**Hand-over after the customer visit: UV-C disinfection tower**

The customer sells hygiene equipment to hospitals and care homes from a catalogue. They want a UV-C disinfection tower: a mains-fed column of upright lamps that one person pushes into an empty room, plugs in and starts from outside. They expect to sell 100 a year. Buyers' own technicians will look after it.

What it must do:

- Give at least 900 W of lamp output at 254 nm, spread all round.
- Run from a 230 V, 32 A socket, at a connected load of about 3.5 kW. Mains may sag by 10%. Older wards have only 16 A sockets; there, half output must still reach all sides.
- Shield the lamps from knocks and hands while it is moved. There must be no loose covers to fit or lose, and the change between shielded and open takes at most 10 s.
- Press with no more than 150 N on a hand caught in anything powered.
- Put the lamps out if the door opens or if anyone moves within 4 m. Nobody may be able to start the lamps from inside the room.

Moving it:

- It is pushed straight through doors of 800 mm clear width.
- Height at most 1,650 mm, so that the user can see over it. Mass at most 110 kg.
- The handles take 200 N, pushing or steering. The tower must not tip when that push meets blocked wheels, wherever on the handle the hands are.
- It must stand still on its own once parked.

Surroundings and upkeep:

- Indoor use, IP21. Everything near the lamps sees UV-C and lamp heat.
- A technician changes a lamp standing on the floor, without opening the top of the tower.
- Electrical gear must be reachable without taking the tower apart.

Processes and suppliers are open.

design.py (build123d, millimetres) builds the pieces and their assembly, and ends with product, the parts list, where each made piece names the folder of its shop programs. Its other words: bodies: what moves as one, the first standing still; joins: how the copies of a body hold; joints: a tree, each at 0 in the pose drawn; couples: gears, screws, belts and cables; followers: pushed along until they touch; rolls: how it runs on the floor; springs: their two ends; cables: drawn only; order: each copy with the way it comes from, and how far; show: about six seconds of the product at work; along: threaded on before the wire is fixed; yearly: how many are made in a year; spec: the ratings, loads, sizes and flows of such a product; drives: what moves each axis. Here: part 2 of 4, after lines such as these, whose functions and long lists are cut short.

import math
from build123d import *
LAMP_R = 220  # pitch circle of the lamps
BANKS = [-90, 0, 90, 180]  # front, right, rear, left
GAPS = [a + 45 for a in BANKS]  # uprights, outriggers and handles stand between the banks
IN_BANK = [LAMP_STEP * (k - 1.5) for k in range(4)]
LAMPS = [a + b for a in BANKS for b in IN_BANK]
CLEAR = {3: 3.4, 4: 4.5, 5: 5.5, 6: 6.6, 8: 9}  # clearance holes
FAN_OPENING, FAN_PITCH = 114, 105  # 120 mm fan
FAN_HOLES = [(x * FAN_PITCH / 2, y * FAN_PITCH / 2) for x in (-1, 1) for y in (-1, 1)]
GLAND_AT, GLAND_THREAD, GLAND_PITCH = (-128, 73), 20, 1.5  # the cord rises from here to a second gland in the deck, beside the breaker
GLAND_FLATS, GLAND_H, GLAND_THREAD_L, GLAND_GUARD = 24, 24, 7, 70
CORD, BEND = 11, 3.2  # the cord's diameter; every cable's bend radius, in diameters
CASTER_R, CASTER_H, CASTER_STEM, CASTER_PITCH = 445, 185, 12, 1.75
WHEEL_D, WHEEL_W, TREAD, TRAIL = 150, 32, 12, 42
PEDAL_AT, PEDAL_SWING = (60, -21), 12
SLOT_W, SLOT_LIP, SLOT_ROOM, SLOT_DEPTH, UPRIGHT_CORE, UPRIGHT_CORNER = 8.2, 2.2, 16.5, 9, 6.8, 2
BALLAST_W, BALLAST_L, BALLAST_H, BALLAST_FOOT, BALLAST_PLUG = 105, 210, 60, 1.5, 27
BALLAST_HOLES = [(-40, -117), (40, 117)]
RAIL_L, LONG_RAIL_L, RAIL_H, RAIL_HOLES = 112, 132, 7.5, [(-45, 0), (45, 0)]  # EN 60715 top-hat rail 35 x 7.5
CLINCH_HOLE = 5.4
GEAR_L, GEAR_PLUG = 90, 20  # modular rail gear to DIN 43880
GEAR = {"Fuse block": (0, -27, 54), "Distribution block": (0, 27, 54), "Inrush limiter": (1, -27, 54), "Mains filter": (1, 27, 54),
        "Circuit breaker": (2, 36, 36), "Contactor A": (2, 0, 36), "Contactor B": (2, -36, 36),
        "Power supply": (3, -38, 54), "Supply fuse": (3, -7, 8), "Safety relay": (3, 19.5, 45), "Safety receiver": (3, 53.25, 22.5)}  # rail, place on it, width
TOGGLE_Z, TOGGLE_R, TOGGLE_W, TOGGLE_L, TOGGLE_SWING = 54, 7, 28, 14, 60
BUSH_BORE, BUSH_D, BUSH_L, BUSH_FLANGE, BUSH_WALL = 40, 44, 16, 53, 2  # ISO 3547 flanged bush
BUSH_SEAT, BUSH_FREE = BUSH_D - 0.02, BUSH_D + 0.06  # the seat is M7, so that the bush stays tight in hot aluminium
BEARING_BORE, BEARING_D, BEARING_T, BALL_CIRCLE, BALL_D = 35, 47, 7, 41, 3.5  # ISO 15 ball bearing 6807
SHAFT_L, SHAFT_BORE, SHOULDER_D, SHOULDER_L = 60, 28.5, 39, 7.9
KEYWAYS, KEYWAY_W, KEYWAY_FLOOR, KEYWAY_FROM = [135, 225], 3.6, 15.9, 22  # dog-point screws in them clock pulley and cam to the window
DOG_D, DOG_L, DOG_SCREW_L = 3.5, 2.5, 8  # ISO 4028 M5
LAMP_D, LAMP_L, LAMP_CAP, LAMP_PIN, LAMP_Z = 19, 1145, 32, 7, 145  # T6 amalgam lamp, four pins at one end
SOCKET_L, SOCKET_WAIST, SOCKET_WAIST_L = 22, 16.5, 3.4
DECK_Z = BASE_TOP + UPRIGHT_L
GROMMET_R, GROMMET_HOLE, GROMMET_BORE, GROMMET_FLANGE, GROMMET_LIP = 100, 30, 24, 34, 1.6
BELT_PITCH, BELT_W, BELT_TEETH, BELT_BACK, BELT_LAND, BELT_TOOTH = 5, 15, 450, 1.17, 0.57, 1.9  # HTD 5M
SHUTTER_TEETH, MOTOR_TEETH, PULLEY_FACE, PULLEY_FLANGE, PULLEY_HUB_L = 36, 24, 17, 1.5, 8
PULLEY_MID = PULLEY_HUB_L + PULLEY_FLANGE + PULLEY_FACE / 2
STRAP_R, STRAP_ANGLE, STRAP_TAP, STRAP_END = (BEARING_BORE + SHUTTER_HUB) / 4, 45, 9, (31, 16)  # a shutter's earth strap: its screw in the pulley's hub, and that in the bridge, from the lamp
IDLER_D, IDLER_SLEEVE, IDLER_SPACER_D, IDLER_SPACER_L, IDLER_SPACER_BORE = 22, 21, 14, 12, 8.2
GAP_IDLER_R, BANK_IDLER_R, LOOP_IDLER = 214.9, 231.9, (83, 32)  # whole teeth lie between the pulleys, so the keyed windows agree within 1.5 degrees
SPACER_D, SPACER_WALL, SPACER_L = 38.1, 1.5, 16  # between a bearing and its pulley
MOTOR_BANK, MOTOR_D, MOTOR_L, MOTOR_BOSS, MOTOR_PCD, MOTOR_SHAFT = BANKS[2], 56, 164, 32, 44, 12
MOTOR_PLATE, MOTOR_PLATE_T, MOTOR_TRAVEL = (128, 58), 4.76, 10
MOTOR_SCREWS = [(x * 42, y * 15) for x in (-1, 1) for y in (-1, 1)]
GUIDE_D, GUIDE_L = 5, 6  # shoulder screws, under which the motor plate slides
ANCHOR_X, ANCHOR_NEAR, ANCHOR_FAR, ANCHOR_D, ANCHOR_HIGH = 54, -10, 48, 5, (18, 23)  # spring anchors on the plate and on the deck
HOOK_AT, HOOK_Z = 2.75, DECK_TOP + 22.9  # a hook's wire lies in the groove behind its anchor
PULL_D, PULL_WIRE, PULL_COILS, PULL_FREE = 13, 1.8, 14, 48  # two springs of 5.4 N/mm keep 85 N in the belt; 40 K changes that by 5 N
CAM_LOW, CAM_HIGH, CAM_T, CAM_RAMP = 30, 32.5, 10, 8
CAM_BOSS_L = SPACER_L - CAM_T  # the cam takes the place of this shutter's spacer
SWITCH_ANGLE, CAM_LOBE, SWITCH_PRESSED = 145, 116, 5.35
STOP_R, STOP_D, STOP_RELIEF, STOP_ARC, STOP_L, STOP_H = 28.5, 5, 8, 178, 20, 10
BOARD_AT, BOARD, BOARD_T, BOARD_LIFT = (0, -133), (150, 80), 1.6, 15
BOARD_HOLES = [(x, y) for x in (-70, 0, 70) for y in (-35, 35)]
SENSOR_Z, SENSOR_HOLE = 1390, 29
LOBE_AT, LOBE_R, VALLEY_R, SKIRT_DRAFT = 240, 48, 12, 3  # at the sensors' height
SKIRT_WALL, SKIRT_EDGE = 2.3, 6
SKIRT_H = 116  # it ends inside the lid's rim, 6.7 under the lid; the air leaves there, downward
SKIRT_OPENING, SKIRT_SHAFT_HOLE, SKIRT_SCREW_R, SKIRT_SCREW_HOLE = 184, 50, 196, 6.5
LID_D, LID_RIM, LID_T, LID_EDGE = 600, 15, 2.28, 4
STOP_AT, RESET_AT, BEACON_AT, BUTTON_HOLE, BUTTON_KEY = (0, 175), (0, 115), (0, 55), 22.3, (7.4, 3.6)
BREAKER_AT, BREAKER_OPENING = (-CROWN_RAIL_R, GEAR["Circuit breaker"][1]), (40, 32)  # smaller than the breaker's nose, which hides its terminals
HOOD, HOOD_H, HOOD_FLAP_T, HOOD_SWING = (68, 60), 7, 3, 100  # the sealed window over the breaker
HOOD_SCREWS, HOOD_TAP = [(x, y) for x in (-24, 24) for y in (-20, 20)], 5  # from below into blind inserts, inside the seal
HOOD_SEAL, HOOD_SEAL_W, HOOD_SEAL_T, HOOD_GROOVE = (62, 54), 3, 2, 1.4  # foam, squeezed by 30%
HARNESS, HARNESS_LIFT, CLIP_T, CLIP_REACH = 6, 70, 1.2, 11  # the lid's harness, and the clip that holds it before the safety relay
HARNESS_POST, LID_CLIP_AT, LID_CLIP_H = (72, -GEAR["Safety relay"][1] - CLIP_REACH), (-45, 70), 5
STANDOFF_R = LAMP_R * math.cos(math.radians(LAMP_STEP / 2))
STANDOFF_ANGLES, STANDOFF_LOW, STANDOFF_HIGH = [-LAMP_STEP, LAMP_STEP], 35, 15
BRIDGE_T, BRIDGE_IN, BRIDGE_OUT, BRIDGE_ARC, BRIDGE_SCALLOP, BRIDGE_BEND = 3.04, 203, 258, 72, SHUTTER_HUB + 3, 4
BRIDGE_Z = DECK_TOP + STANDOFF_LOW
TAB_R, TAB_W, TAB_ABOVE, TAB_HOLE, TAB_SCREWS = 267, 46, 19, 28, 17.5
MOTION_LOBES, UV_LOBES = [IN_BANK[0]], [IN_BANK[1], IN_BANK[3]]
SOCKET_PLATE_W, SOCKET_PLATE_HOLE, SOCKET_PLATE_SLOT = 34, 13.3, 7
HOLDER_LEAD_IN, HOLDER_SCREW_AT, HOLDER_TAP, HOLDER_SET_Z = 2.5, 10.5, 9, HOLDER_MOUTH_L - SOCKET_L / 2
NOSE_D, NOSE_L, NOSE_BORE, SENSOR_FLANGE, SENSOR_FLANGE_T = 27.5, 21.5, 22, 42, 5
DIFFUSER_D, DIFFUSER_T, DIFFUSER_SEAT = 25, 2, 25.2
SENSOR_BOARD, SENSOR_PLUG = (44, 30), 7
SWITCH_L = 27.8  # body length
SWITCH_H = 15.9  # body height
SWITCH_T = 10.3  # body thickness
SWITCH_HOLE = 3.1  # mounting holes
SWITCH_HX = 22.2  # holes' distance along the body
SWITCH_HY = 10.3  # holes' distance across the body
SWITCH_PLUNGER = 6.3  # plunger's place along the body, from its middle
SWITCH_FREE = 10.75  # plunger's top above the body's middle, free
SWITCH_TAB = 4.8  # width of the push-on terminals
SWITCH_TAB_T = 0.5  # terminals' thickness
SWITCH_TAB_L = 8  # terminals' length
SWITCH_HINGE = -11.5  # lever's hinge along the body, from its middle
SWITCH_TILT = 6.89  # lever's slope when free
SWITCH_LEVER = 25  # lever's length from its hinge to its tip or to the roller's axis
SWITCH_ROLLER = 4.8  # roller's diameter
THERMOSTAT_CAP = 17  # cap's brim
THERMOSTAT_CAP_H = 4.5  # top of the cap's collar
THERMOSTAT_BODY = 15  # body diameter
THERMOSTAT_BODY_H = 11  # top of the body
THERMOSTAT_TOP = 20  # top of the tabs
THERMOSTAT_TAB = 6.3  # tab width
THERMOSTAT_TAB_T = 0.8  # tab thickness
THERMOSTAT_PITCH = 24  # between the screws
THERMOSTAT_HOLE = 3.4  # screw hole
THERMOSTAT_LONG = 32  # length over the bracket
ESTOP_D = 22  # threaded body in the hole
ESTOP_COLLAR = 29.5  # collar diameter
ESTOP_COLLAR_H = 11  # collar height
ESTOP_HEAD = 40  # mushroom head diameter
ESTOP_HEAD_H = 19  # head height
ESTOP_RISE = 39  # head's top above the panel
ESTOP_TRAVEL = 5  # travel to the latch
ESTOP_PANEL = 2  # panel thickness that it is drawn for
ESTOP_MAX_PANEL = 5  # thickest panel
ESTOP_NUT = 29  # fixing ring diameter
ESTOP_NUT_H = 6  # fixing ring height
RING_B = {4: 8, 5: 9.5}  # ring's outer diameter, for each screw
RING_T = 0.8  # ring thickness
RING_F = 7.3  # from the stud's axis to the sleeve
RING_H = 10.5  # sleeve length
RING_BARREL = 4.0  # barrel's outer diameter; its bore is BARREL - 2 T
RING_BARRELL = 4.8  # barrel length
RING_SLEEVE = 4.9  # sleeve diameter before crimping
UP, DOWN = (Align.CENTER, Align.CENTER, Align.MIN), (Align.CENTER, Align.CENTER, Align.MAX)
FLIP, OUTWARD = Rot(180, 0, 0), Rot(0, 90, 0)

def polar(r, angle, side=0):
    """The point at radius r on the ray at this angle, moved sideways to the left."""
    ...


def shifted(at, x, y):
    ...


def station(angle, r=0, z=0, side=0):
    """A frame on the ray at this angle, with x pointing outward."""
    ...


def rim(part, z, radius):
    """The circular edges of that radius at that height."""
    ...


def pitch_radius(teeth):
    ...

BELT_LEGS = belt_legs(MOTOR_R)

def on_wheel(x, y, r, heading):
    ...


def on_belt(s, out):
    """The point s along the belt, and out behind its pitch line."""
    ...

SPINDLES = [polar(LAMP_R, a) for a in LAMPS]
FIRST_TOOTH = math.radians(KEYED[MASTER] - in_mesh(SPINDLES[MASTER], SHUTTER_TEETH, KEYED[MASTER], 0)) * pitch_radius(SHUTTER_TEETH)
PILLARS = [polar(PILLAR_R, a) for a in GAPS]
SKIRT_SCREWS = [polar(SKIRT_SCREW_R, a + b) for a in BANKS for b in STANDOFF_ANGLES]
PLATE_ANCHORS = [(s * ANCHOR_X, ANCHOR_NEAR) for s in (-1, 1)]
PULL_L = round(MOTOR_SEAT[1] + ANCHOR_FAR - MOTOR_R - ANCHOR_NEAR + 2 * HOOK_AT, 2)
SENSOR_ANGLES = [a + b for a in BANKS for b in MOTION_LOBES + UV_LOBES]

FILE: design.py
def motor_plate_outline():
    with BuildSketch() as plan:
        RectangleRounded(*MOTOR_PLATE, 5)
        Circle(MOTOR_BOSS / 2 + 0.2, mode=Mode.SUBTRACT)
        with PolarLocations(MOTOR_PCD / 2, 4, 45):
            Circle(CLEAR[5] / 2, mode=Mode.SUBTRACT)
        with Locations(*MOTOR_SCREWS):
            SlotCenterToCenter(MOTOR_TRAVEL, GUIDE_D + 0.4, rotation=90, mode=Mode.SUBTRACT)
    return plan.sketch


def make_motor_plate():
    with BuildPart() as plate:
        extrude(motor_plate_outline(), amount=MOTOR_PLATE_T)
        with Locations(*PLATE_ANCHORS):
            Hole(2)  # M4
    return plate.part


def make_belt_spring():
    with BuildPart() as spring:  # the envelope of coil and hooks at the fitted length, notched where the anchors stand in the hooks
        Cylinder(PULL_D / 2, PULL_L, align=UP)
        Hole(PULL_D / 2 - PULL_WIRE)
        with Locations((0, 0, 0), (0, 0, PULL_L)):
            Box(ANCHOR_D + 0.1, PULL_D, 2 * HOOK_AT + ANCHOR_D + 0.1, mode=Mode.SUBTRACT)
    return spring.part


def make_pulley_spacer():
    with BuildPart() as spacer:
        Cylinder(SPACER_D / 2, SPACER_L, align=UP)
        Hole(SPACER_D / 2 - SPACER_WALL)
    return spacer.part


def make_idler_spacer():
    with BuildPart() as spacer:
        Cylinder(IDLER_SPACER_D / 2, IDLER_SPACER_L, align=UP)
        chamfer(rim(spacer, IDLER_SPACER_L, IDLER_SPACER_D / 2), 1)
        Hole(IDLER_SPACER_BORE / 2)
    return spacer.part


def cam_outline():
    """The lobe presses one switch at each end of the half turn; the ends of the relief opposite it meet the stop pin 2 degrees further."""
    start, end = -90 - CAM_LOBE / 2, -90 + CAM_LOBE / 2
    with BuildSketch() as plan:
        with BuildLine():
            lobe = CenterArc((0, 0), CAM_HIGH, start, CAM_LOBE)
            base = CenterArc((0, 0), CAM_LOW, end + CAM_RAMP, 360 - CAM_LOBE - 2 * CAM_RAMP)
            Line(lobe @ 1, base @ 0)
            Line(base @ 1, lobe @ 0)
        make_face()
        fillet([v for v in plan.vertices() if math.hypot(v.X, v.Y) < CAM_LOW + 0.1], 10)
        SlotArc(Edge.make_three_point_arc(*[polar(STOP_R, 90 + s * STOP_ARC / 2) for s in (-1, 0, 1)]), STOP_RELIEF, mode=Mode.SUBTRACT)
    return plan.sketch


def make_limit_cam():
    with BuildPart() as cam:
        extrude(cam_outline(), amount=CAM_T)
        Cylinder(SHOULDER_D / 2, CAM_BOSS_L, align=DOWN)  # stands on the bearing's inner ring
        Hole(BEARING_BORE / 2)
        chamfer(rim(cam, -CAM_BOSS_L, BEARING_BORE / 2), 0.4)
        with Locations(*[station(a, 0, CAM_T / 2) * OUTWARD for a in KEYWAYS]):
            Cylinder(2.5, CAM_HIGH + 1, align=UP, mode=Mode.SUBTRACT)  # M5
    return cam.part


# ================================================================ made pieces: crown
def skirt_outline(z, inset=0):
    """Sixteen lobes and the valleys between them, z above the floor's upper face."""
    grow = (z + DECK_Z - SENSOR_Z) * math.tan(math.radians(SKIRT_DRAFT)) - inset
    lobes = [Vector(*polar(LOBE_AT, a)) for a in LAMPS]
    valleys = [(a + b) / 2 + (a + b).normalized() * math.sqrt((LOBE_R + VALLEY_R) ** 2 - ((b - a).length / 2) ** 2) for a, b in zip(lobes, lobes[1:] + lobes[:1])]
    with BuildSketch(Plane.XY.offset(z)) as plan:
        with BuildLine():
            for k, lobe in enumerate(lobes):
                before, after, following = valleys[k - 1], valleys[k], lobes[(k + 1) % len(lobes)]
                meet = [c + (v - c).normalized() * (LOBE_R + grow) for c, v in ((lobe, before), (lobe, after), (following, after))]
                ThreePointArc(meet[0], lobe + lobe.normalized() * (LOBE_R + grow), meet[1])
                ThreePointArc(meet[1], after - after.normalized() * (VALLEY_R - grow), meet[2])
        make_face()
    return plan.sketch


def skirt_body(inset=0, top=SKIRT_H):
    """The tub as a solid, from outside or, inset by its wall, from inside."""
    with BuildPart() as tub:
        loft([skirt_outline(inset - SKIRT_WALL, inset), skirt_outline(top, inset)], ruled=True)
        fillet(tub.faces().sort_by(Axis.Z)[0].edges(), SKIRT_EDGE - inset)
    return tub.part


def make_crown_skirt():
    outside, inside = skirt_body(), skirt_body(SKIRT_WALL, SKIRT_H + 1)
    with BuildPart() as skirt:
        add(outside)
        add(inside, mode=Mode.SUBTRACT)
        with BuildSketch():
            Circle(SKIRT_OPENING)
            with Locations(*SPINDLES):
                Circle(SKIRT_SHAFT_HOLE / 2)
            with Locations(*SKIRT_SCREWS):
                Circle(SKIRT_SCREW_HOLE / 2)
        extrude(amount=-2 * SKIRT_WALL, mode=Mode.SUBTRACT)
        with Locations(*[station(a, TAB_R, SENSOR_Z - DECK_Z) * OUTWARD for a in SENSOR_ANGLES]):
            Cylinder(SENSOR_HOLE / 2, LOBE_R, align=UP, mode=Mode.SUBTRACT)
    return skirt.part


LID_OPENING_AT = (-BREAKER_AT[0], BREAKER_AT[1])  # the lid is drawn upside down
LID_HOOD_SCREWS = [shifted(LID_OPENING_AT, *at) for at in HOOD_SCREWS]


def breaker_opening():
    with BuildSketch() as opening:
        with Locations(LID_OPENING_AT):
            RectangleRounded(*BREAKER_OPENING, 3)
    return opening.sketch


def make_lid():
    """Its top face lies on z = 0 and the rim rises along z, as it is spun. Every hole in it is sealed, and the rim is a drip edge outside the skirt."""
    with BuildPart() as lid:
        Cylinder(LID_D / 2, LID_RIM, align=UP)
        fillet(rim(lid, 0, LID_D / 2), LID_EDGE + LID_T)
        offset(amount=-LID_T, openings=lid.faces().sort_by(Axis.Z)[-1])
        with Locations(*LID_HOOD_SCREWS):
            Hole(CLEAR[3] / 2)
        with Locations(*PILLARS):
            Hole(CLEAR[6] / 2)
        with Locations(STOP_AT, RESET_AT, BEACON_AT):
            Hole(BUTTON_HOLE / 2)
        with BuildSketch():
            add(breaker_opening())
            with Locations((RESET_AT[0], RESET_AT[1] + BUTTON_HOLE / 2 - 1)):
                SlotOverall(*BUTTON_KEY, rotation=90)  # keeps the reset button from turning
        extrude(amount=LID_T, mode=Mode.SUBTRACT)
    return lid.part


TAB_ANGLES = MOTION_LOBES + UV_LOBES
TAB_H = SENSOR_Z - BRIDGE_Z + TAB_ABOVE
STRAP_HOLES = [polar(LAMP_R + STRAP_END[0], a, STRAP_END[1]) for a in IN_BANK]


def bridge_outline(reach=TAB_R - BRIDGE_BEND):
    """The bridge's flat part, with tongues out to this radius."""
    with BuildSketch() as plan:
        Polygon((0, 0), polar(2 * BRIDGE_OUT, -BRIDGE_ARC / 2), polar(2 * BRIDGE_OUT, BRIDGE_ARC / 2), align=None)
        Circle(BRIDGE_OUT, mode=Mode.INTERSECT)
        Circle(BRIDGE_IN, mode=Mode.SUBTRACT)
        with Locations(*[station(a, reach) for a in TAB_ANGLES]):
            Rectangle(reach - LOBE_AT, TAB_W, align=(Align.MAX, Align.CENTER))
        with Locations(*[polar(LAMP_R, a) for a in IN_BANK]):
            Circle(BRIDGE_SCALLOP / 2, mode=Mode.SUBTRACT)
        with Locations((BANK_IDLER_R, 0)):
            Circle(IDLER_D / 2 - 2, mode=Mode.SUBTRACT)  # clears the idler's screw
        with Locations(*[polar(STANDOFF_R, a) for a in STANDOFF_ANGLES]):
            Circle(CLEAR[6] / 2, mode=Mode.SUBTRACT)
    return plan.sketch


def make_sensor_bridge():
    with BuildPart() as tab:
        with BuildSketch(Plane.XZ):
            with Locations((TAB_R - BRIDGE_BEND, BRIDGE_BEND + BRIDGE_T)):
                Circle(BRIDGE_BEND + BRIDGE_T)
                Circle(BRIDGE_BEND, mode=Mode.SUBTRACT)
                Rectangle(TAB_W, TAB_W, align=(Align.MIN, Align.MAX), mode=Mode.INTERSECT)
            with Locations((TAB_R, BRIDGE_BEND + BRIDGE_T)):
                Rectangle(BRIDGE_T, TAB_H - BRIDGE_BEND - BRIDGE_T, align=(Align.MIN, Align.MIN))
        extrude(amount=TAB_W / 2, both=True)
        with BuildSketch(Plane.YZ.offset(TAB_R)):
            with Locations((0, SENSOR_Z - BRIDGE_Z)):
                Circle(TAB_HOLE / 2)
                with GridLocations(2 * TAB_SCREWS, 0, 2, 1):
                    Circle(1.5)  # M3
        extrude(amount=BRIDGE_T, mode=Mode.SUBTRACT)
    with BuildPart() as bridge:
        extrude(bridge_outline(), amount=BRIDGE_T, dir=(0, 0, 1))
        with Locations(*[Rot(0, 0, a) for a in TAB_ANGLES]):
            add(tab.part)
        with Locations(*STRAP_HOLES):
            Cylinder(2, BRIDGE_T, align=UP, mode=Mode.SUBTRACT)  # M4
    return bridge.part


def make_socket_plate():
    with BuildPart() as plate:
        with BuildSketch():
            SlotArc(Edge.make_three_point_arc(polar(LAMP_R, IN_BANK[0]), (LAMP_R, 0), polar(LAMP_R, IN_BANK[-1])), SOCKET_PLATE_W)
            with Locations(*[station(a, LAMP_R) for a in IN_BANK]):
                Circle(SOCKET_PLATE_HOLE / 2, mode=Mode.SUBTRACT)
                Rectangle(SOCKET_PLATE_W, SOCKET_PLATE_SLOT, align=(Align.MAX, Align.CENTER), mode=Mode.SUBTRACT)  # the lead goes in sideways
                with Locations((0, HOLDER_SCREW_AT)):
                    Circle(CLEAR[3] / 2, mode=Mode.SUBTRACT)
            with Locations(*[polar(STANDOFF_R, a) for a in STANDOFF_ANGLES]):
                Circle(CLEAR[6] / 2, mode=Mode.SUBTRACT)
        extrude(amount=BRIDGE_T, dir=(0, 0, 1))
    return plate.part


def make_sensor_housing():
    with BuildPart() as housing:
        Cylinder(SENSOR_FLANGE / 2, SENSOR_FLANGE_T, align=DOWN)
        Cylinder(NOSE_D / 2, NOSE_L, align=UP)
        with Locations((0, 0, NOSE_L)):
            CounterBoreHole(NOSE_BORE / 2, DIFFUSER_SEAT / 2, DIFFUSER_T)
        chamfer(rim(housing, NOSE_L, NOSE_D / 2), 0.4)
        with GridLocations(2 * TAB_SCREWS, 0, 2, 1):
            Hole(CLEAR[3] / 2)
    return housing.part


def make_uv_sensor_board():
    with BuildPart() as board:
        with BuildSketch():
            RectangleRounded(*SENSOR_BOARD, 2)
            with GridLocations(2 * TAB_SCREWS, 0, 2, 1):
                Circle(1.6, mode=Mode.SUBTRACT)
        extrude(amount=BOARD_T)
    return board.part


def make_controller_board():
    with BuildPart() as board:
        with BuildSketch():
            RectangleRounded(*BOARD, 2)
            with Locations(*BOARD_HOLES):
                Circle(1.6, mode=Mode.SUBTRACT)
        extrude(amount=BOARD_T)
    return board.part


# ================================================================ bought pieces: fasteners
KEY = {3: 2.5, 4: 3, 5: 4, 6: 5, 8: 6}
BUTTON_HEAD = {3: (5.7, 1.65, 2), 4: (7.6, 2.2, 2.5), 5: (9.5, 2.75, 3), 6: (10.5, 3.3, 4), 8: (14, 4.4, 5)}  # diameter, height, key
CAP_HEAD = {3: 5.5, 4: 7, 5: 8.5, 6: 10, 8: 13}
NUT = {3: (5.5, 2.4), 5: (8, 4.7)}  # across the flats, height
TOOTHED_T, WAVE_T, CAPTIVE_T, SEALING_T = 0.6, 0.5, 0.5, 1  # washers
EARTHING_L = 8


def make_cap_screw(d, length):
    with BuildPart() as screw:  # ISO 4762
        Cylinder(CAP_HEAD[d] / 2, d, align=UP)
        Cylinder(d / 2, length, align=DOWN)
        chamfer(rim(screw, d, CAP_HEAD[d] / 2) + rim(screw, -length, d / 2), d / 10)
        with BuildSketch(Plane.XY.offset(d)):
            RegularPolygon(KEY[d] / 2, 6, major_radius=False)
        extrude(amount=-0.55 * d, mode=Mode.SUBTRACT)
    return screw.part


def make_button_screw(d, length):
    head, high, key = BUTTON_HEAD[d]
    with BuildPart() as screw:  # ISO 7380
        with BuildSketch(Plane.XZ):
            with BuildLine():
                Polyline((0.65 * key, high), (0, high), (0, -length), (0.4 * d, -length), (d / 2, 0.1 * d - length), (d / 2, 0), (head / 2, 0), (head / 2, 0.15 * high))
                RadiusArc((0.65 * key, high), (head / 2, 0.15 * high), 0.6 * head)
            make_face()
        revolve(axis=Axis.Z)
        with BuildSketch(Plane.XY.offset(high)):
            RegularPolygon(key / 2, 6, major_radius=False)
        extrude(amount=-0.6 * high, mode=Mode.SUBTRACT)
    return screw.part


def make_earthing_screw():
    plain = make_button_screw(4, EARTHING_L)
    with BuildPart() as screw:  # its captive toothed washer is drawn plain, and as one with it
        Cylinder(4, CAPTIVE_T, align=UP)
        with Locations((0, 0, CAPTIVE_T)):
            add(plain)
    return screw.part


def make_countersunk_screw(d, length):
    with BuildPart() as screw:  # ISO 10642
        Cone(d / 2, 1.12 * d, 0.62 * d, align=DOWN)
        Cylinder(d / 2, length, align=DOWN)
        chamfer(rim(screw, -length, d / 2), d / 10)
        with BuildSketch():
            RegularPolygon(BUTTON_HEAD[d][2] / 2, 6, major_radius=False)
        extrude(amount=-0.44 * d, mode=Mode.SUBTRACT)
    return screw.part


def make_set_screw(d, length):
    with BuildPart() as screw:  # ISO 4026
        Cylinder(d / 2, length, align=DOWN)
        chamfer(rim(screw, -length, d / 2), 0.12 * d)
        with BuildSketch():
            RegularPolygon(d / 4, 6, major_radius=False)
        extrude(amount=-0.39 * length, mode=Mode.SUBTRACT)
    return screw.part


def make_washer(bore, outside, thick):
    with BuildPart() as washer:
        Cylinder(outside / 2, thick, align=UP)
        Hole(bore / 2)
    return washer.part


def make_toothed_washer():
    with BuildPart() as washer:  # DIN 6797 A; its twisted teeth are drawn flat
        Cylinder(5, TOOTHED_T, align=UP)
        Hole(2.65)
        with PolarLocations(5, 8):
            Box(2.6, 1.5, TOOTHED_T, align=UP, mode=Mode.SUBTRACT)
    return washer.part


def make_spring_pin():
    with BuildPart() as pin:  # ISO 8752, drawn at its hole's size, where the free end stays up to 5.6 across
        Cylinder(STOP_D / 2, STOP_L, align=DOWN)
        chamfer(pin.edges().filter_by(GeomType.CIRCLE), 1, 0.5)
        Hole(STOP_D / 2 - 1)
        with Locations((0, -STOP_D / 2)):
            Box(0.6, STOP_D, STOP_L, align=DOWN, mode=Mode.SUBTRACT)
    return pin.part


def make_clinch_nut():
    with BuildPart() as nut:
        Cylinder(3.95, 2, align=UP)
        Cylinder(CLINCH_HOLE / 2, 0.9, align=DOWN)
        Hole(2)
    return nut.part


def make_clinch_stud(d, length):
    with BuildPart() as stud:  # its head is pressed flush into the sheet
        Cylinder(d / 2, length, align=UP)
        chamfer(rim(stud, length, d / 2), 0.12 * d)
    return stud.part


def make_nut(d):
    flats, high = NUT[d]
    with BuildPart() as nut:  # ISO 4032
        with BuildSketch():
            RegularPolygon(flats / 2, 6, major_radius=False)
        extrude(amount=high)
        Hole(d / 2)
    return nut.part


def make_shoulder_screw():
    with BuildPart() as screw:  # ISO 7379 pattern, M4
        Cylinder(GUIDE_D / 2, GUIDE_L, align=UP)
        Cylinder(1.5, 2, align=DOWN)  # neck
        with Locations((0, 0, -2)):
            Cylinder(2, 6, align=DOWN)
        with Locations((0, 0, GUIDE_L)):
            Cylinder(4.5, 4, align=UP)
        chamfer(rim(screw, GUIDE_L + 4, 4.5) + rim(screw, -8, 2), 0.4)
        with BuildSketch(Plane.XY.offset(GUIDE_L + 4)):
            RegularPolygon(1.25, 6, major_radius=False)
        extrude(amount=-2, mode=Mode.SUBTRACT)
    return screw.part


def make_spring_anchor(high, stud):
    with BuildPart() as anchor:  # the spring's hook lies in the groove, this high over the seat
        with BuildSketch():
            RegularPolygon(4, 6, major_radius=False)
        extrude(amount=5)
        Cylinder(ANCHOR_D / 2, high + 7, align=UP)
        Cylinder(2, stud, align=DOWN)
        with Locations((0, 0, high)):
            Torus(ANCHOR_D / 2 + 0.4, 1.1, mode=Mode.SUBTRACT)
    return anchor.part


def make_slot_nut(thread, length=22):
    with BuildPart() as nut:  # its sprung ball, drawn pressed in by the slot's floor, keeps it where it is set
        with BuildSketch(Plane.YZ.offset(3 - length / 2)):
            half = [(4.35, -6.4), (6.75, -4), (6.75, 0), (3.9, 0), (3.9, 1.2)]
            Polygon(*half, *[(-y, z) for y, z in half[::-1]], align=None)
        extrude(amount=length)
        with Locations((length / 2 + 0.5, 0, SLOT_LIP - SLOT_DEPTH + 1.75)):
            Sphere(1.75)
        Hole(thread / 2)
    return nut.part


def make_standoff(thread, length, stud, flats):
    with BuildPart() as standoff:
        with BuildSketch():
            RegularPolygon(flats / 2, 6, major_radius=False)
        extrude(amount=length)
        Cylinder(thread / 2, stud, align=DOWN)
        with Locations((0, 0, length)):
            Hole(thread / 2, 2 * thread)
    return standoff.part


def make_bush():
    with BuildPart() as bush:
        Cylinder(BUSH_FREE / 2, BUSH_L - BUSH_WALL, align=DOWN)
        Cylinder(BUSH_FLANGE / 2, BUSH_WALL, align=UP)
        Hole(BUSH_BORE / 2)
        chamfer(rim(bush, BUSH_WALL - BUSH_L, BUSH_FREE / 2), 0.5)
        fillet(rim(bush, BUSH_WALL, BUSH_BORE / 2), 1.8)
    return bush.part


def make_bearing_ring(bore, outside):
    with BuildPart() as ring:  # each ring takes in half of the shields, and the balls are drawn as a bead on the inner one
        Cylinder(outside / 2, BEARING_T, align=UP)
        Hole(bore / 2)
        chamfer([edge for z in (0, BEARING_T) for d in (BEARING_BORE, BEARING_D) for edge in rim(ring, z, d / 2)], 0.3)
        with BuildSketch(Plane.XY, Plane.XY.offset(BEARING_T)):
            Circle(BEARING_D / 2 - 1.4)
            Circle(BEARING_BORE / 2 + 2.2, mode=Mode.SUBTRACT)
        extrude(amount=0.4, both=True, mode=Mode.SUBTRACT)
        with Locations((0, 0, BEARING_T / 2)):
            if bore == BEARING_BORE:
                Torus(BALL_CIRCLE / 2, BALL_D / 2)
            else:
                Torus(BALL_CIRCLE / 2, BALL_D / 2 + 0.05, mode=Mode.SUBTRACT)
    return ring.part


def make_grommet(panel):
    seat, under = GROMMET_HOLE / 2 - 0.1, -panel - 0.1
    with BuildPart() as grommet:  # a snap bushing; the panel lies under z = 0, and four barbed fingers catch behind it
        with BuildSketch(Plane.XZ):
            Polygon((GROMMET_BORE / 2, 0), (seat - 1.2, -1), (seat - 1.2, under - 6), (seat - 0.4, under - 6), (seat + 0.6, under), (seat, under), (seat, 0),
                    (GROMMET_FLANGE / 2, 0), (GROMMET_FLANGE / 2, GROMMET_LIP), (GROMMET_BORE / 2, GROMMET_LIP), align=None)
        revolve(axis=Axis.Z)
        fillet(rim(grommet, GROMMET_LIP, GROMMET_BORE / 2), 1)
        with Locations(*[Pos(0, 0, -1) * Rot(0, 0, a) for a in (0, 90)]):
            Box(GROMMET_FLANGE, 8, panel + 6, align=DOWN, mode=Mode.SUBTRACT)
    return grommet.part


# ================================================================ bought pieces: caster, its head on z = 0, trailing toward +x
AXLE = (TRAIL, 0, WHEEL_D / 2 - CASTER_H)
ON_AXLE = Pos(AXLE) * Rot(90, 0, 0)
FORK_IN, FORK_OUT, FORK_TOP, SEAL_H = 38, 45, -10, 3


def make_caster_head():
    with BuildPart() as head:
        Cylinder(31, -FORK_TOP - 0.3 - SEAL_H, align=DOWN)  # the cup over the ball races
        Cylinder(27, -FORK_TOP - 0.3, align=DOWN)
        fillet(rim(head, 0, 31), 4)
        Cylinder(CASTER_STEM / 2, 25, align=UP)
        chamfer(rim(head, 25, CASTER_STEM / 2), 1)
        Cylinder(7, 18, align=DOWN)  # king pin and its riveted end
        with Locations((0, 0, -17.3)):
            Cylinder(10, 2, align=DOWN)
    return head.part


def make_caster_seal():
    with BuildPart() as seal:  # the dust ring under the cup
        with Locations((0, 0, FORK_TOP + 0.3)):
            Cylinder(30.5, SEAL_H, align=UP)
        Hole(27)
    return seal.part

def make_caster_fork():
    axle = (TRAIL, AXLE[2])
    with BuildPart() as fork:
        with BuildSketch(Plane.XZ) as cheek:
            Polygon((-14, FORK_TOP), (-14, -52), (TRAIL - 13, AXLE[2] - 13), (TRAIL + 13, AXLE[2] - 13), (TRAIL + 13, -42), (70, -28), (70, FORK_TOP), align=None)
            fillet([v for v in cheek.vertices() if v.Y < -40], 12)
        extrude(amount=FORK_OUT / 2, both=True)
        with Locations((0, 0, FORK_TOP)):
            Cone(FORK_OUT / 2 - 0.5, 31, 38, align=DOWN)  # the drawn shoulder
        with BuildSketch(Plane.XZ):  # a stiffening bead down each cheek
            SlotCenterPoint((22, -60), (33, -92), 13)
        extrude(amount=FORK_OUT / 2 + 1.2, both=True)
        with Locations((-17, 0, FORK_TOP - 7)):
            Box(WHEEL_D, FORK_IN, WHEEL_D, align=(Align.MIN, Align.CENTER, Align.MAX), mode=Mode.SUBTRACT)
        with Locations((PEDAL_AT[0] - 10, 0, 0)):
            Box(WHEEL_D, FORK_IN, WHEEL_D, align=(Align.MIN, Align.CENTER, Align.MAX), mode=Mode.SUBTRACT)
        Hole(7.1, 20)
        with BuildSketch(Plane.XZ):
            with Locations(axle):
                Circle(4)
            with Locations(PEDAL_AT):
                Circle(2.5)
        extrude(amount=FORK_OUT / 2 + 1, both=True)
        with BuildSketch(Plane.XZ.offset(FORK_OUT / 2), Plane.XZ.offset(-FORK_OUT / 2 - 5)):  # axle head and nut
            with Locations(axle):
                RegularPolygon(7.5, 6)
        extrude(amount=5)
        with Locations(*[(42, s * (FORK_OUT / 2 + 2.5), -24) for s in (-1, 1)]):
            Sphere(4, mode=Mode.SUBTRACT)  # the dimples that hold the brake's spring
    return fork.part


def make_caster_pedal():
    x, z = PEDAL_AT
    with BuildPart() as pedal:
        with BuildSketch(Plane.XZ):
            with Locations(PEDAL_AT):
                Circle(6)
                Polygon((0, 5), (20, 7), (36, 11), (37, 8), (24, 3), (31, -4), (44, -20), (47, -19), (47, -22), (42, -25), (37, -24), (22, -12), (0, -5), align=None)
                Circle(2.6, mode=Mode.SUBTRACT)
        extrude(amount=FORK_IN / 2 - 0.3, both=True)
        with BuildSketch():  # the paddle's rounded end
            with Locations((x + 47, 0)):
                RectangleRounded(80, FORK_IN, 14, align=(Align.MAX, Align.CENTER))
        extrude(amount=WHEEL_D / 2, both=True, mode=Mode.INTERSECT)
        with Locations((x + 39.5, 0, z - 10.5)):
            Sphere(4, mode=Mode.SUBTRACT)
    return pedal.part


def make_caster_wheel():
    r = WHEEL_D / 2 - TREAD
    with BuildPart() as wheel:
        with BuildSketch(Plane.XZ):  # dished thread guards on both sides
            half = [(4.1, 18.7), (20, 18.7), (23, 16.5), (r - 7, 14), (r - 5, 15.5), (r, 15.5)]
            Polygon(*[(x, -y) for x, y in half], *half[::-1], align=None)
        revolve(axis=Axis.Z)
    return wheel.part


def make_caster_tread():
    with BuildPart() as tread:
        Cylinder(WHEEL_D / 2, WHEEL_W)
        fillet(tread.edges().filter_by(GeomType.CIRCLE), 9)
        Hole(WHEEL_D / 2 - TREAD)
    return tread.part


# ================================================================ bought pieces: lamp
LAMP_PINS = [(x * 3.95, y * 3.2) for x in (-1, 1) for y in (-1, 1)]  # G10q
CONNECTOR_L, CONNECTOR_W = 30, 12


def make_lamp():
    with BuildPart() as glass:  # a sealed quartz tube, drawn solid
        with Locations((0, 0, LAMP_CAP)):
            Cylinder(LAMP_D / 2, LAMP_L - 2 * LAMP_CAP, align=UP)
    return glass.part


def make_lamp_caps():
    with BuildPart() as caps:
        with Locations((0, 0, 0), (0, 0, LAMP_L - LAMP_CAP)):
            Cylinder(LAMP_D / 2, LAMP_CAP, align=UP)
        with Locations(*[(x, y, LAMP_L) for x, y in LAMP_PINS]):
            Cylinder(1.15, LAMP_PIN, align=UP)
    return caps.part


def make_lamp_socket():
    with BuildPart() as socket:
        Cylinder(LAMP_D / 2, SOCKET_L, align=UP)
        with Locations(*LAMP_PINS):
            Cylinder(1.17, LAMP_PIN + 1, align=UP, mode=Mode.SUBTRACT)
        with BuildSketch(Plane.XY.offset(SOCKET_L / 2)):  # the waist that it is held by
            Circle(LAMP_D)
            Circle(SOCKET_WAIST / 2, mode=Mode.SUBTRACT)
        extrude(amount=SOCKET_WAIST_L / 2, both=True, mode=Mode.SUBTRACT)
    return socket.part


def make_connector(width=CONNECTOR_W):
    with BuildPart() as connector:  # plug and receptacle are drawn mated, as one piece
        Box(CONNECTOR_L, width - 2, CONNECTOR_W - 2)
        Box(CONNECTOR_L / 2, width, CONNECTOR_W, align=(Align.MIN, Align.CENTER, Align.CENTER))
        with Locations((-2, width / 2, 0)):
            Box(14, 3, 4)  # latch
    return connector.part


# ================================================================ bought pieces: drive
STRAP_HOLE = polar(STRAP_R, KEYWAYS[1] - STRAP_ANGLE)  # a shutter's pulley is drawn hub down


def make_pulley(teeth, bore, hub, slip=0):
    tip = pitch_radius(teeth) - BELT_LAND
    with BuildPart() as pulley:
        with BuildSketch(Plane.XY.offset(PULLEY_HUB_L + PULLEY_FLANGE)):
            Circle(tip)
            with PolarLocations(tip, teeth):
                SlotOverall(4.32, 3.1, mode=Mode.SUBTRACT)
        extrude(amount=PULLEY_FACE)
        with Locations(*[(0, 0, PULLEY_MID + s * (PULLEY_FACE + PULLEY_FLANGE) / 2) for s in (-1, 1)]):
            Cylinder(tip + 2.5, PULLEY_FLANGE)
        Cylinder(hub / 2, PULLEY_HUB_L, align=UP)
        if slip:  # disc spring and adjusting nut of the slip hub, which is drawn as one with its wheel
            with BuildSketch(Plane.XY.offset(2 * PULLEY_MID - PULLEY_HUB_L)):
                RegularPolygon(hub / 2, 6, major_radius=False)
            extrude(amount=slip)
        else:
            with Locations(STRAP_HOLE):
                Cylinder(2, STRAP_TAP, align=UP, mode=Mode.SUBTRACT)  # M4
        Hole(bore / 2)
        with Locations(*[station(a, 0, PULLEY_HUB_L / 2) * OUTWARD for a in (0, 90)]):
            Cylinder(2.5, hub, align=UP, mode=Mode.SUBTRACT)
    return pulley.part


def make_pulley_screws(first, second):
    """Two M5 set screws whose tips stand at these radii."""
    with BuildPart() as screws:  # the pair is drawn as one piece
        for angle, tip in ((0, first), (90, second)):
            place = station(angle, tip, PULLEY_HUB_L / 2) * OUTWARD
            with Locations(place):
                Cylinder(2.5, 6, align=UP)
            with BuildSketch(Plane(place).offset(6)):
                RegularPolygon(1.25, 6, major_radius=False)
            extrude(amount=-3, mode=Mode.SUBTRACT)
    return screws.part


def make_dog_screw():
    with BuildPart() as screw:  # ISO 4028, its tip on z = 0
        Cylinder(DOG_D / 2, DOG_L, align=UP)
        with Locations((0, 0, DOG_L)):
            Cylinder(2.5, DOG_SCREW_L - DOG_L, align=UP)
        with BuildSketch(Plane.XY.offset(DOG_SCREW_L)):
            RegularPolygon(1.25, 6, major_radius=False)
        extrude(amount=-3, mode=Mode.SUBTRACT)
    return screw.part


def make_belt():
    tooth = [(-1.5, 0), (-0.8, BELT_TOOTH), (0.8, BELT_TOOTH), (1.5, 0)]  # HTD teeth are round
    inside = Wire.make_polygon([on_belt(FIRST_TOOTH + k * BELT_PITCH + along, -BELT_LAND - deep) for k in range(BELT_TEETH) for along, deep in tooth])
    with BuildLine() as back:
        for x, y, r, heading, wrap, run in BELT_LEGS:
            arc = ThreePointArc(*[on_wheel(x, y, r + BELT_BACK, heading + wrap * f) for f in (0, 0.5, 1)])
            PolarLine(arc @ 1, run, math.degrees(heading + wrap))
    with BuildPart() as belt:
        extrude(Face(back.wire(), [inside]), amount=BELT_W, dir=(0, 0, 1))
    return belt.part


def make_idler_roller():
    with BuildPart() as roller:
        Cylinder(IDLER_D / 2, PULLEY_FACE)
        Hole(6.05)
    return roller.part


def make_idler_sleeve():
    with BuildPart() as sleeve:  # the inner rings of its two ball bearings
        Cylinder(6, IDLER_SLEEVE)
        with Locations(*[(0, 0, s * (PULLEY_FACE / 2 + 0.6)) for s in (-1, 1)]):
            Cylinder(7, 1)
        Hole(4.05)
    return sleeve.part


MOTOR_HOLES = [polar(MOTOR_PCD / 2, a) for a in GAPS]
MOTOR_TAGS = [(-18, 0), (18, 0)]


def make_gear_motor():
    with BuildPart() as motor:
        Cylinder(MOTOR_D / 2, 72, align=DOWN)  # gearbox
        Cylinder(MOTOR_D / 2 - 2, MOTOR_L, align=DOWN)
        Cylinder(MOTOR_BOSS / 2, 4, align=UP)
        fillet(rim(motor, -MOTOR_L, MOTOR_D / 2 - 2), 2)
        Hole(MOTOR_SHAFT / 2 + 0.05, 10)
        with Locations(*MOTOR_HOLES):
            Cylinder(2.5, 10, align=DOWN, mode=Mode.SUBTRACT)
        with Locations(*[(x, y, -MOTOR_L) for x, y in MOTOR_TAGS]):
            Box(0.8, 4.8, 6, align=DOWN)
    return motor.part


def make_motor_shaft():
    with BuildPart() as shaft:
        with Locations((0, 0, -9.9)):
            Cylinder(MOTOR_SHAFT / 2, 41.9, align=UP)
        with Locations((MOTOR_SHAFT - 1, 0, 5)):
            Box(MOTOR_SHAFT, MOTOR_SHAFT, 30, align=UP, mode=Mode.SUBTRACT)
    return shaft.part


def make_switch_body():
    mid = SWITCH_T / 2
    with BuildPart() as body:
        with Locations((0, 0, mid)):
            Box(SWITCH_L, SWITCH_H, SWITCH_T)
        fillet(body.edges().filter_by(Axis.Z), 1)
        with Locations(*[(SWITCH_HINGE, SWITCH_H / 2 + 0.2, z) for z in (1.2, SWITCH_T - 1.2)]):
            Box(3, 2, 2.4)  # ears that hold the lever's pin
        with Locations((SWITCH_HINGE, SWITCH_H / 2 + 0.25, mid)):
            Cylinder(0.8, SWITCH_T - 2, mode=Mode.SUBTRACT)
        with Locations(*[(s * SWITCH_HX / 2, -s * SWITCH_HY / 2, mid) for s in (-1, 1)]):
            Cylinder(SWITCH_HOLE / 2, SWITCH_T, mode=Mode.SUBTRACT)
        with Locations((0, 0, SWITCH_T)):
            Box(14, 8, 0.5, mode=Mode.SUBTRACT)  # the sunk field for the ratings
        with Locations(Location((SWITCH_PLUNGER, SWITCH_H / 2, mid), (90, 0, 0))):
            Cylinder(2, 12, mode=Mode.SUBTRACT)
        with Locations((-9, -SWITCH_H / 2 - SWITCH_TAB_L / 2 + 0.5, mid)):
            Box(SWITCH_TAB_T, SWITCH_TAB_L + 1, SWITCH_TAB)  # common
        with Locations(*[(SWITCH_L / 2 + SWITCH_TAB_L / 2 - 0.5, y, mid) for y in (4.5, -1.5)]):
            Box(SWITCH_TAB_L + 1, SWITCH_TAB_T, SWITCH_TAB)  # normally closed, normally open
        with Locations(Location((-9, -SWITCH_H / 2 - SWITCH_TAB_L + 3, mid), (0, 90, 0))):
            Cylinder(0.8, 3, mode=Mode.SUBTRACT)
        with Locations(Location((SWITCH_L / 2 + SWITCH_TAB_L - 3, 1.5, mid), (90, 0, 0))):
            Cylinder(0.8, 9, mode=Mode.SUBTRACT)
    return body.part


def make_switch_lever():
    hinge, mid = SWITCH_H / 2 + 0.25, SWITCH_T / 2
    with BuildPart() as lever:
        with Locations((SWITCH_HINGE, hinge, mid)):
            Cylinder(0.7, SWITCH_T - 2.2)  # the pin that it swings on
        with Locations(Location((SWITCH_HINGE, hinge, mid), (0, 0, SWITCH_TILT))):
            with Locations((SWITCH_LEVER / 2, 0.65, 0)):
                Box(SWITCH_LEVER, 0.5, 4.4)
            with Locations(*[(SWITCH_LEVER, 0.4 + SWITCH_ROLLER / 4 + 0.5, z) for z in (-1.95, 1.95)]):
                Box(3, SWITCH_ROLLER / 2 + 1, 0.5)  # cheeks
            with Locations((SWITCH_LEVER, 1.2 + SWITCH_ROLLER / 2, 0)):
                Cylinder(SWITCH_ROLLER / 2, 3.2)  # the roller, which turns on its rivet
                Cylinder(0.8, 5)
        with Locations(Location((SWITCH_PLUNGER, SWITCH_FREE + 0.1, mid), (90, 0, 0))):
            Cylinder(1.5, 4, align=UP)  # the plunger, which goes down with the lever
    return lever.part


# ================================================================ bought pieces: electrics
FAN_SIZE, FAN_T, GUARD_WIRE = 120, 38, 1.6
FILTER_T, MAT_T, FILTER_WALL = 6, 5, 1.5
PLUG_D, PLUG_L = 68, 100
ANTENNA, ANTENNA_AT = (7, 35, 0.8), (BANKS[0] + IN_BANK[2], 264)


def make_fan_frame():
    with BuildPart() as frame:
        with BuildSketch():
            RectangleRounded(FAN_SIZE, FAN_SIZE, 6)
            Circle(57.8, mode=Mode.SUBTRACT)
            with Locations(*FAN_HOLES):
                Circle(2.2, mode=Mode.SUBTRACT)
        extrude(amount=FAN_T)
        with BuildSketch(Plane.XY.offset(FAN_T)):  # the motor's base on four struts
            Circle(21)
            Rectangle(117, 4.4)
            Rectangle(4.4, 117)
        extrude(amount=-3.4)
        Cylinder(4, FAN_T - 1, align=UP, mode=Mode.SUBTRACT)
    return frame.part


def make_fan_rotor():
    with BuildPart() as blade:
        with Locations(Location((37, 0, FAN_T / 2 - 2), (45, 0, 0))):
            Box(38, 38, 1.2)
        Cylinder(56, FAN_T, align=UP, mode=Mode.INTERSECT)
    with BuildPart() as rotor:
        with Locations((0, 0, 0.8)):
            Cylinder(21, FAN_T - 4.6, align=UP)
            Cylinder(3.95, FAN_T - 1.9, align=UP)
        with PolarLocations(0, 5):
            add(blade.part)
    return rotor.part


def make_fan_guard():
    with BuildPart() as guard:  # wire rings welded on two crossed wires with eyes
        with Locations(*FAN_HOLES):
            Cylinder(4, GUARD_WIRE, align=UP)
        with Locations(*[Location((0, 0, GUARD_WIRE / 2), (0, 0, a)) for a in (-45, 45)]):
            Box(FAN_PITCH * 2**0.5, GUARD_WIRE, GUARD_WIRE)
        with Locations(*FAN_HOLES):
            Hole(CLEAR[4] / 2)
        with Locations((0, 0, 1.3 * GUARD_WIRE)):
            for r in range(8, 58, 7):
                Torus(r, GUARD_WIRE / 2)
    return guard.part


def make_antenna():
    with BuildPart() as antenna:
        Box(*ANTENNA, align=UP)
    return antenna.part


def louvres():
    with BuildSketch() as slots:
        with GridLocations(0, 8, 1, 13):
            Rectangle(FAN_OPENING, 6)
        Circle(FAN_OPENING / 2 - 1, mode=Mode.INTERSECT)
    return slots.sketch


def make_filter_frame():
    with BuildPart() as frame:
        with BuildSketch():
            RectangleRounded(FAN_SIZE, FAN_SIZE, 6)
        extrude(amount=FILTER_T)
        with Locations(*[(x, y, FILTER_T) for x, y in FAN_HOLES]):
            CounterBoreHole(CLEAR[4] / 2, 4.5, FILTER_T - 3)
        extrude(louvres(), amount=FILTER_T, mode=Mode.SUBTRACT)
        with Locations(*[(s * FAN_SIZE / 2, 0, 2) for s in (-1, 1)]):
            Box(1.4, 24, 2, mode=Mode.SUBTRACT)  # the cover's barbs catch here
    return frame.part


def make_filter_mat():
    with BuildPart() as mat:
        with BuildSketch(Plane.XY.offset(FILTER_T)):
            RectangleRounded(FAN_SIZE, FAN_SIZE, 6)
        extrude(amount=MAT_T)
    return mat.part


def make_filter_cover():
    with BuildPart() as cover:  # it is pulled off by hand, with the mat in it
        with BuildSketch(Plane.XY.offset(1)):
            RectangleRounded(FAN_SIZE + 0.2 + 2 * FILTER_WALL, FAN_SIZE + 0.2 + 2 * FILTER_WALL, 7.6)
        extrude(amount=FILTER_T + MAT_T + FILTER_WALL - 1)
        with BuildSketch():
            RectangleRounded(FAN_SIZE + 0.2, FAN_SIZE + 0.2, 6.1)
        extrude(amount=FILTER_T + MAT_T, mode=Mode.SUBTRACT)
        extrude(louvres(), amount=2 * FILTER_T + MAT_T, mode=Mode.SUBTRACT)
        with Locations(*[Pos(s * (FAN_SIZE / 2 + 0.3), 0, 2.2) * Rot(90, 0, 0) for s in (-1, 1)]):
            Cylinder(0.8, 20)
    return cover.part


def make_ballast():
    with BuildPart() as ballast:
        Box(BALLAST_W, BALLAST_L, BALLAST_H, align=UP)
        with Locations(*[(s * BALLAST_W / 2, 0, z) for s in (-1, 1) for z in (15, 25, 35, 45)]):
            Box(6, BALLAST_L, 5, mode=Mode.SUBTRACT)  # cooling grooves
        Box(BALLAST_W, BALLAST_L + 40, BALLAST_FOOT, align=UP)
        with Locations((0, 0, BALLAST_PLUG)):
            Box(60, BALLAST_L + 20, 14)  # terminal strips at both ends
        with Locations(*BALLAST_HOLES):
            Hole(CLEAR[4] / 2)
    return ballast.part


def make_rail(length):
    with BuildPart() as rail:
        with BuildSketch(Plane.YZ):
            half = [(13.5, 0), (13.5, RAIL_H - 1), (17.5, RAIL_H - 1), (17.5, RAIL_H), (12.5, RAIL_H), (12.5, 1)]
            Polygon(*half, *[(-y, z) for y, z in half[::-1]], align=None)
        extrude(amount=length / 2, both=True)
        with Locations(*RAIL_HOLES):
            Hole(CLEAR[4] / 2)
    return rail.part


def make_rail_device(width):
    with BuildPart() as device:  # one plain case for all rail gear, whose sprung feet hook behind the rail's flanges
        with BuildSketch(Plane.YZ):
            foot = [(16.5, 0), (16.5, 14), (17.55, 14), (17.55, -1), (16.9, -1), (17.7, -4), (18.8, -4), (18.8, 14), (20.5, 14), (20.5, -5)]
            half = [*foot, (GEAR_L / 2, -5), (GEAR_L / 2, 42), (22.5, 44), (22.5, 58)]
            Polygon(*half, *[(-y, z) for y, z in half[::-1]], align=None)
        extrude(amount=width / 2, both=True)
        with Locations((0, 0, 44)):
            with GridLocations(18, 70, max(1, round(width / 18)), 2):
                Hole(3, 8)  # terminal screws
    return device.part


def make_breaker():
    with BuildPart() as breaker:
        add(make_rail_device(GEAR["Circuit breaker"][2] - 0.2))
        with Locations((0, 0, TOGGLE_Z)):
            Cylinder(TOGGLE_R + 0.2, TOGGLE_W + 0.4, rotation=(0, 90, 0), mode=Mode.SUBTRACT)
            Cylinder(1.6, TOGGLE_W + 4.4, rotation=(0, 90, 0), mode=Mode.SUBTRACT)
    return breaker.part


def make_breaker_toggle():
    with BuildPart() as toggle:
        Cylinder(TOGGLE_R, TOGGLE_W, rotation=(0, 90, 0))
        Cylinder(1.5, TOGGLE_W + 4, rotation=(0, 90, 0))
        Box(TOGGLE_W, 4, TOGGLE_L, align=UP)
    return toggle.part


HOOD_HINGE = (-HOOD[0] / 2 - 3.5, 0, HOOD_H + HOOD_FLAP_T / 2)
HOOD_PIN = Pos(HOOD_HINGE) * Rot(90, 0, 0)


def hood_seal_outline():
    with BuildSketch() as ring:
        RectangleRounded(*HOOD_SEAL, 5)
        RectangleRounded(*[side - 2 * HOOD_SEAL_W for side in HOOD_SEAL], 5 - HOOD_SEAL_W, mode=Mode.SUBTRACT)
    return ring.sketch


def make_hood_frame():
    with BuildPart() as frame:
        with BuildSketch():
            RectangleRounded(*HOOD, 7)
            RectangleRounded(*BREAKER_OPENING, 3, mode=Mode.SUBTRACT)
        extrude(amount=HOOD_H)
        with BuildSketch(Plane.XY, Plane.XY.offset(HOOD_H - HOOD_GROOVE)):
            add(hood_seal_outline())
        extrude(amount=HOOD_GROOVE, mode=Mode.SUBTRACT)
        with Locations(*HOOD_SCREWS):
            Cylinder(1.5, HOOD_TAP, align=UP, mode=Mode.SUBTRACT)
        with Locations(*[(HOOD_HINGE[0], s * 19, 0) for s in (-1, 1)]):
            Box(6.6, 6, HOOD_HINGE[2] + 3, align=UP)  # ears
            Box(6.6, 6, HOOD_H - 1, align=(Align.MIN, Align.CENTER, Align.MIN))
        with Locations(HOOD_PIN):
            Cylinder(1, 44)
    return frame.part


def make_hood_flap():
    with BuildPart() as flap:  # the catch under its finger tab is left off
        with BuildSketch(Plane.XY.offset(HOOD_H)):
            RectangleRounded(*HOOD, 7)
            RectangleRounded(HOOD[0] + 10, 31.6, 2)  # tongue to the hinge, and finger tab
        extrude(amount=HOOD_FLAP_T)
        with Locations(HOOD_PIN):
            Cylinder(3, 31.6)
            Cylinder(1.1, 31.6, mode=Mode.SUBTRACT)
    return flap.part


def make_hood_seal():
    with BuildPart() as seal:  # drawn free, reaching into what presses it
        extrude(hood_seal_outline(), amount=HOOD_SEAL_T)
    return seal.part


def make_harness_clip():
    with BuildPart() as clip:  # a P-clip about its screw, its legs drawn shut
        with BuildSketch(Plane.YZ):
            with Locations((CLIP_REACH, HARNESS / 2 + CLIP_T)):
                Circle(HARNESS / 2 + CLIP_T)
            with Locations((CLIP_REACH, 0)):
                Rectangle(CLIP_REACH + 5, 2 * CLIP_T, align=(Align.MAX, Align.MIN))
            with Locations((CLIP_REACH, HARNESS / 2 + CLIP_T)):
                Circle(HARNESS / 2, mode=Mode.SUBTRACT)
        extrude(amount=5, both=True)
        Hole(CLEAR[4] / 2)
    return clip.part


def make_lid_clip():
    with BuildPart() as clip:  # its locking strap is drawn as a closed ring
        with BuildSketch():
            RectangleRounded(25, 25, 3)
        extrude(amount=1.5)
        with Locations(Pos(0, 0, LID_CLIP_H) * Rot(90, 0, 0)):
            Cylinder(HARNESS / 2 + CLIP_T, 10)
            Cylinder(HARNESS / 2, 10, mode=Mode.SUBTRACT)
    return clip.part


def make_gland(guard=0):
    with BuildPart() as gland:  # body, seal and dome nut are drawn as one, and the spring guard closed
        Cylinder(GLAND_THREAD / 2, GLAND_THREAD_L, align=DOWN)
        Cylinder(GLAND_FLATS / 2 - 0.5, GLAND_H, align=UP)
        fillet(rim(gland, GLAND_H, GLAND_FLATS / 2 - 0.5), 3)
        for z, high in ((0, 6), (7, 8.5)):
            with BuildSketch(Plane.XY.offset(z)):
                RegularPolygon(GLAND_FLATS / 2, 6, major_radius=False)
            extrude(amount=high)
        if guard:
            with Locations((0, 0, GLAND_H)):
                Cone(8, 7, guard, align=UP)
        Hole(CORD / 2)
    return gland.part


def make_ring_terminal(d):
    with BuildPart() as terminal:
        with BuildSketch():
            Circle(RING_B[d] / 2)
            with Locations((RING_F / 2 - 0.1, 0)):
                Rectangle(RING_F - 0.2, 0.85 * RING_BARREL)  # the neck, which runs into the barrel
            Circle(d / 2 + 0.15, mode=Mode.SUBTRACT)
        extrude(amount=RING_T)
        with BuildSketch(Plane.YZ.offset(RING_F - 0.8)):
            with Locations((0, RING_BARREL / 2)):
                Circle(RING_BARREL / 2)
                Circle(RING_BARREL / 2 - RING_T, mode=Mode.SUBTRACT)
        extrude(amount=RING_BARRELL)
    return terminal.part


def make_ring_sleeve():
    with BuildPart() as sleeve:
        with BuildSketch(Plane.YZ.offset(RING_F)):
            with Locations((0, RING_BARREL / 2)):
                Circle(RING_SLEEVE / 2)
                Circle(RING_BARREL / 2 + 0.03, mode=Mode.SUBTRACT)
        extrude(amount=RING_H)
        fillet(sleeve.edges().filter_by(GeomType.CIRCLE).group_by(Axis.X)[-1].sort_by(SortBy.RADIUS)[-1], 0.2)
    return sleeve.part


def make_mains_plug():
    with BuildPart() as plug:  # IEC 60309, 32 A, 2P + E
        with BuildSketch(Plane.XZ):
            Polygon((0, 0), (25.5, 0), (25.5, -46), (28.6, -46), (28.6, 0), (PLUG_D / 2, 0), (PLUG_D / 2, 16), (30, 18), (25, 70), (19, 72), (18, PLUG_L), (0, PLUG_L), align=None)
        revolve(axis=Axis.Z)
        for angle, d in ((-90, 8), (30, 6), (150, 6)):
            with Locations(polar(12.5, angle)):
                Cylinder(d / 2, 45, align=DOWN)
    return plug.part


def make_thermostat_body():
    with BuildPart() as body:
        with Locations((0, 0, 0.6)):
            Cylinder(THERMOSTAT_BODY / 2 - 0.5, THERMOSTAT_BODY_H - 0.6, align=UP)
        with Locations((0, 0, THERMOSTAT_CAP_H)):
            Cylinder(THERMOSTAT_BODY / 2, THERMOSTAT_BODY_H - THERMOSTAT_CAP_H, align=UP)
        fillet(body.edges().group_by(Axis.Z)[-1], 0.4)
        with Locations((0, 0, THERMOSTAT_BODY_H)):
            Box(1.6, THERMOSTAT_BODY - 2, 3)  # the rib between the tabs
    return body.part


def make_thermostat_cap():
    with BuildPart() as cap:
        Cylinder(THERMOSTAT_CAP / 2, 1.5, align=UP)
        fillet(cap.edges().group_by(Axis.Z)[0], 0.5)
        Cylinder(THERMOSTAT_BODY / 2 - 0.1, THERMOSTAT_CAP_H, align=UP)  # the collar, crimped on the body
        with Locations((0, 0, 0.6)):
            Cylinder(THERMOSTAT_BODY / 2 - 0.5, THERMOSTAT_CAP_H, align=UP, mode=Mode.SUBTRACT)
    return cap.part


def make_thermostat_bracket():
    a, b, c = THERMOSTAT_CAP / 2 + 0.1, THERMOSTAT_CAP / 2 + 0.3, THERMOSTAT_LONG / 2
    with BuildPart() as bracket:
        with BuildSketch(Plane.XZ):  # seen from the side: the ring lies on the brim, the ears step down to the surface
            with BuildLine():
                Polyline((-c, 0.1), (-b, 0.1), (-a, 1.5), (a, 1.5), (b, 0.1), (c, 0.1), (c, 0.7), (b + 0.45, 0.7), (a + 0.45, 2.1), (-a - 0.45, 2.1), (-b - 0.45, 0.7), (-c, 0.7), close=True)
            make_face()
        extrude(amount=15, both=True)
        with BuildSketch():
            with BuildSketch(mode=Mode.PRIVATE) as rounds:
                Circle(THERMOSTAT_CAP / 2 + 1.6)
                with Locations((-THERMOSTAT_PITCH / 2, 0), (THERMOSTAT_PITCH / 2, 0)):
                    Circle((THERMOSTAT_LONG - THERMOSTAT_PITCH) / 2)
            make_hull(rounds.sketch.edges())
            Circle(THERMOSTAT_BODY / 2 + 0.1, mode=Mode.SUBTRACT)
            with Locations((-THERMOSTAT_PITCH / 2, 0), (THERMOSTAT_PITCH / 2, 0)):
                Circle(THERMOSTAT_HOLE / 2, mode=Mode.SUBTRACT)
        extrude(amount=5, mode=Mode.INTERSECT)
    return bracket.part


def make_thermostat_tabs():
    with BuildPart() as tabs:
        for s in (-1, 1):
            with Locations((s * 3.9, 0, THERMOSTAT_BODY_H + THERMOSTAT_TAB_T / 2)):
                Box(5, THERMOSTAT_TAB, THERMOSTAT_TAB_T)
            with Locations((s * 3.4, 0, THERMOSTAT_BODY_H)):
                Cylinder(1.5, 1.5, align=UP)  # rivet
            with Locations((s * (6.4 - THERMOSTAT_TAB_T / 2), 0, THERMOSTAT_BODY_H)):
                Box(THERMOSTAT_TAB_T, THERMOSTAT_TAB, THERMOSTAT_TOP - THERMOSTAT_BODY_H, align=UP)
            with Locations(Location((s * 6, 0, THERMOSTAT_TOP - 4), (0, 90, 0))):
                Cylinder(0.9, 3, mode=Mode.SUBTRACT)  # the receptacle snaps in this hole
        chamfer(tabs.edges().group_by(Axis.Z)[-1].filter_by(Axis.X), 1)
    return tabs.part


def make_diffuser():
    with BuildPart() as disc:
        Cylinder(DIFFUSER_D / 2, DIFFUSER_T, align=DOWN)
    return disc.part


MOTION_BACK, MOTION_LENS = SENSOR_FLANGE_T + BOARD_T, 14


def make_motion_sensor():
    with BuildPart() as sensor:
        Cylinder(SENSOR_FLANGE / 2, MOTION_BACK, align=DOWN)
        Cylinder(NOSE_D / 2, NOSE_L, align=UP)
        with Locations((0, 0, NOSE_L)):
            Cone(MOTION_LENS / 2, NOSE_D / 2 - 2, 3, align=DOWN, mode=Mode.SUBTRACT)
        with GridLocations(2 * TAB_SCREWS, 0, 2, 1):
            Hole(CLEAR[3] / 2)
    return sensor.part


def make_motion_lens():
    with BuildPart() as lens:
        Cylinder(MOTION_LENS / 2, 4.5, align=UP)
        fillet(rim(lens, 4.5, MOTION_LENS / 2), 4)
    return lens.part


def make_estop_body():
    with BuildPart() as body:
        Cylinder(ESTOP_COLLAR / 2, ESTOP_COLLAR_H, align=UP)
        fillet(body.edges().group_by(Axis.Z)[-1], 1.2)
        Cylinder(ESTOP_D / 2, ESTOP_MAX_PANEL + ESTOP_NUT_H + 2, rotation=(180, 0, 0), align=UP)
        with Locations((0, 0, ESTOP_COLLAR_H)):
            Cylinder(0.41 * ESTOP_D + 0.15, 2 * ESTOP_TRAVEL + 2, mode=Mode.SUBTRACT)  # the head's stem slides here
    return body.part


def make_estop_head():
    with BuildPart() as head:
        with Locations((0, 0, ESTOP_RISE - ESTOP_HEAD_H / 2)):
            Cylinder(ESTOP_HEAD / 2, ESTOP_HEAD_H)
        fillet(head.edges().group_by(Axis.Z)[-1], 0.5 * ESTOP_HEAD_H)
        fillet(head.edges().group_by(Axis.Z)[0], 1.5)
        with Locations((0, 0, ESTOP_COLLAR_H - 0.8)):
            Cylinder(0.41 * ESTOP_D, ESTOP_RISE - ESTOP_COLLAR_H - 2, align=UP)
        with BuildSketch(Plane.XY.offset(ESTOP_RISE)):  # arrows that show the way to turn
            for a in (0, 120, 240):
                SlotArc(CenterArc((0, 0), 0.19 * ESTOP_HEAD, a, 60), 0.035 * ESTOP_HEAD)
                with Locations(Location((0.19 * ESTOP_HEAD * math.cos(math.radians(a)), 0.19 * ESTOP_HEAD * math.sin(math.radians(a)), 0), (0, 0, a + 30))):
                    RegularPolygon(0.07 * ESTOP_HEAD, 3)
        extrude(amount=-0.7, mode=Mode.SUBTRACT)
    return head.part


def make_estop_nut():
    with BuildPart() as nut:
        with Locations((0, 0, -ESTOP_PANEL - ESTOP_NUT_H / 2)):
            Cylinder(ESTOP_NUT / 2, ESTOP_NUT_H)
            with PolarLocations(ESTOP_NUT / 2, 12):
                Cylinder(0.05 * ESTOP_NUT, ESTOP_NUT_H, mode=Mode.SUBTRACT)
            Cylinder(ESTOP_D / 2, ESTOP_NUT_H, mode=Mode.SUBTRACT)
    return nut.part
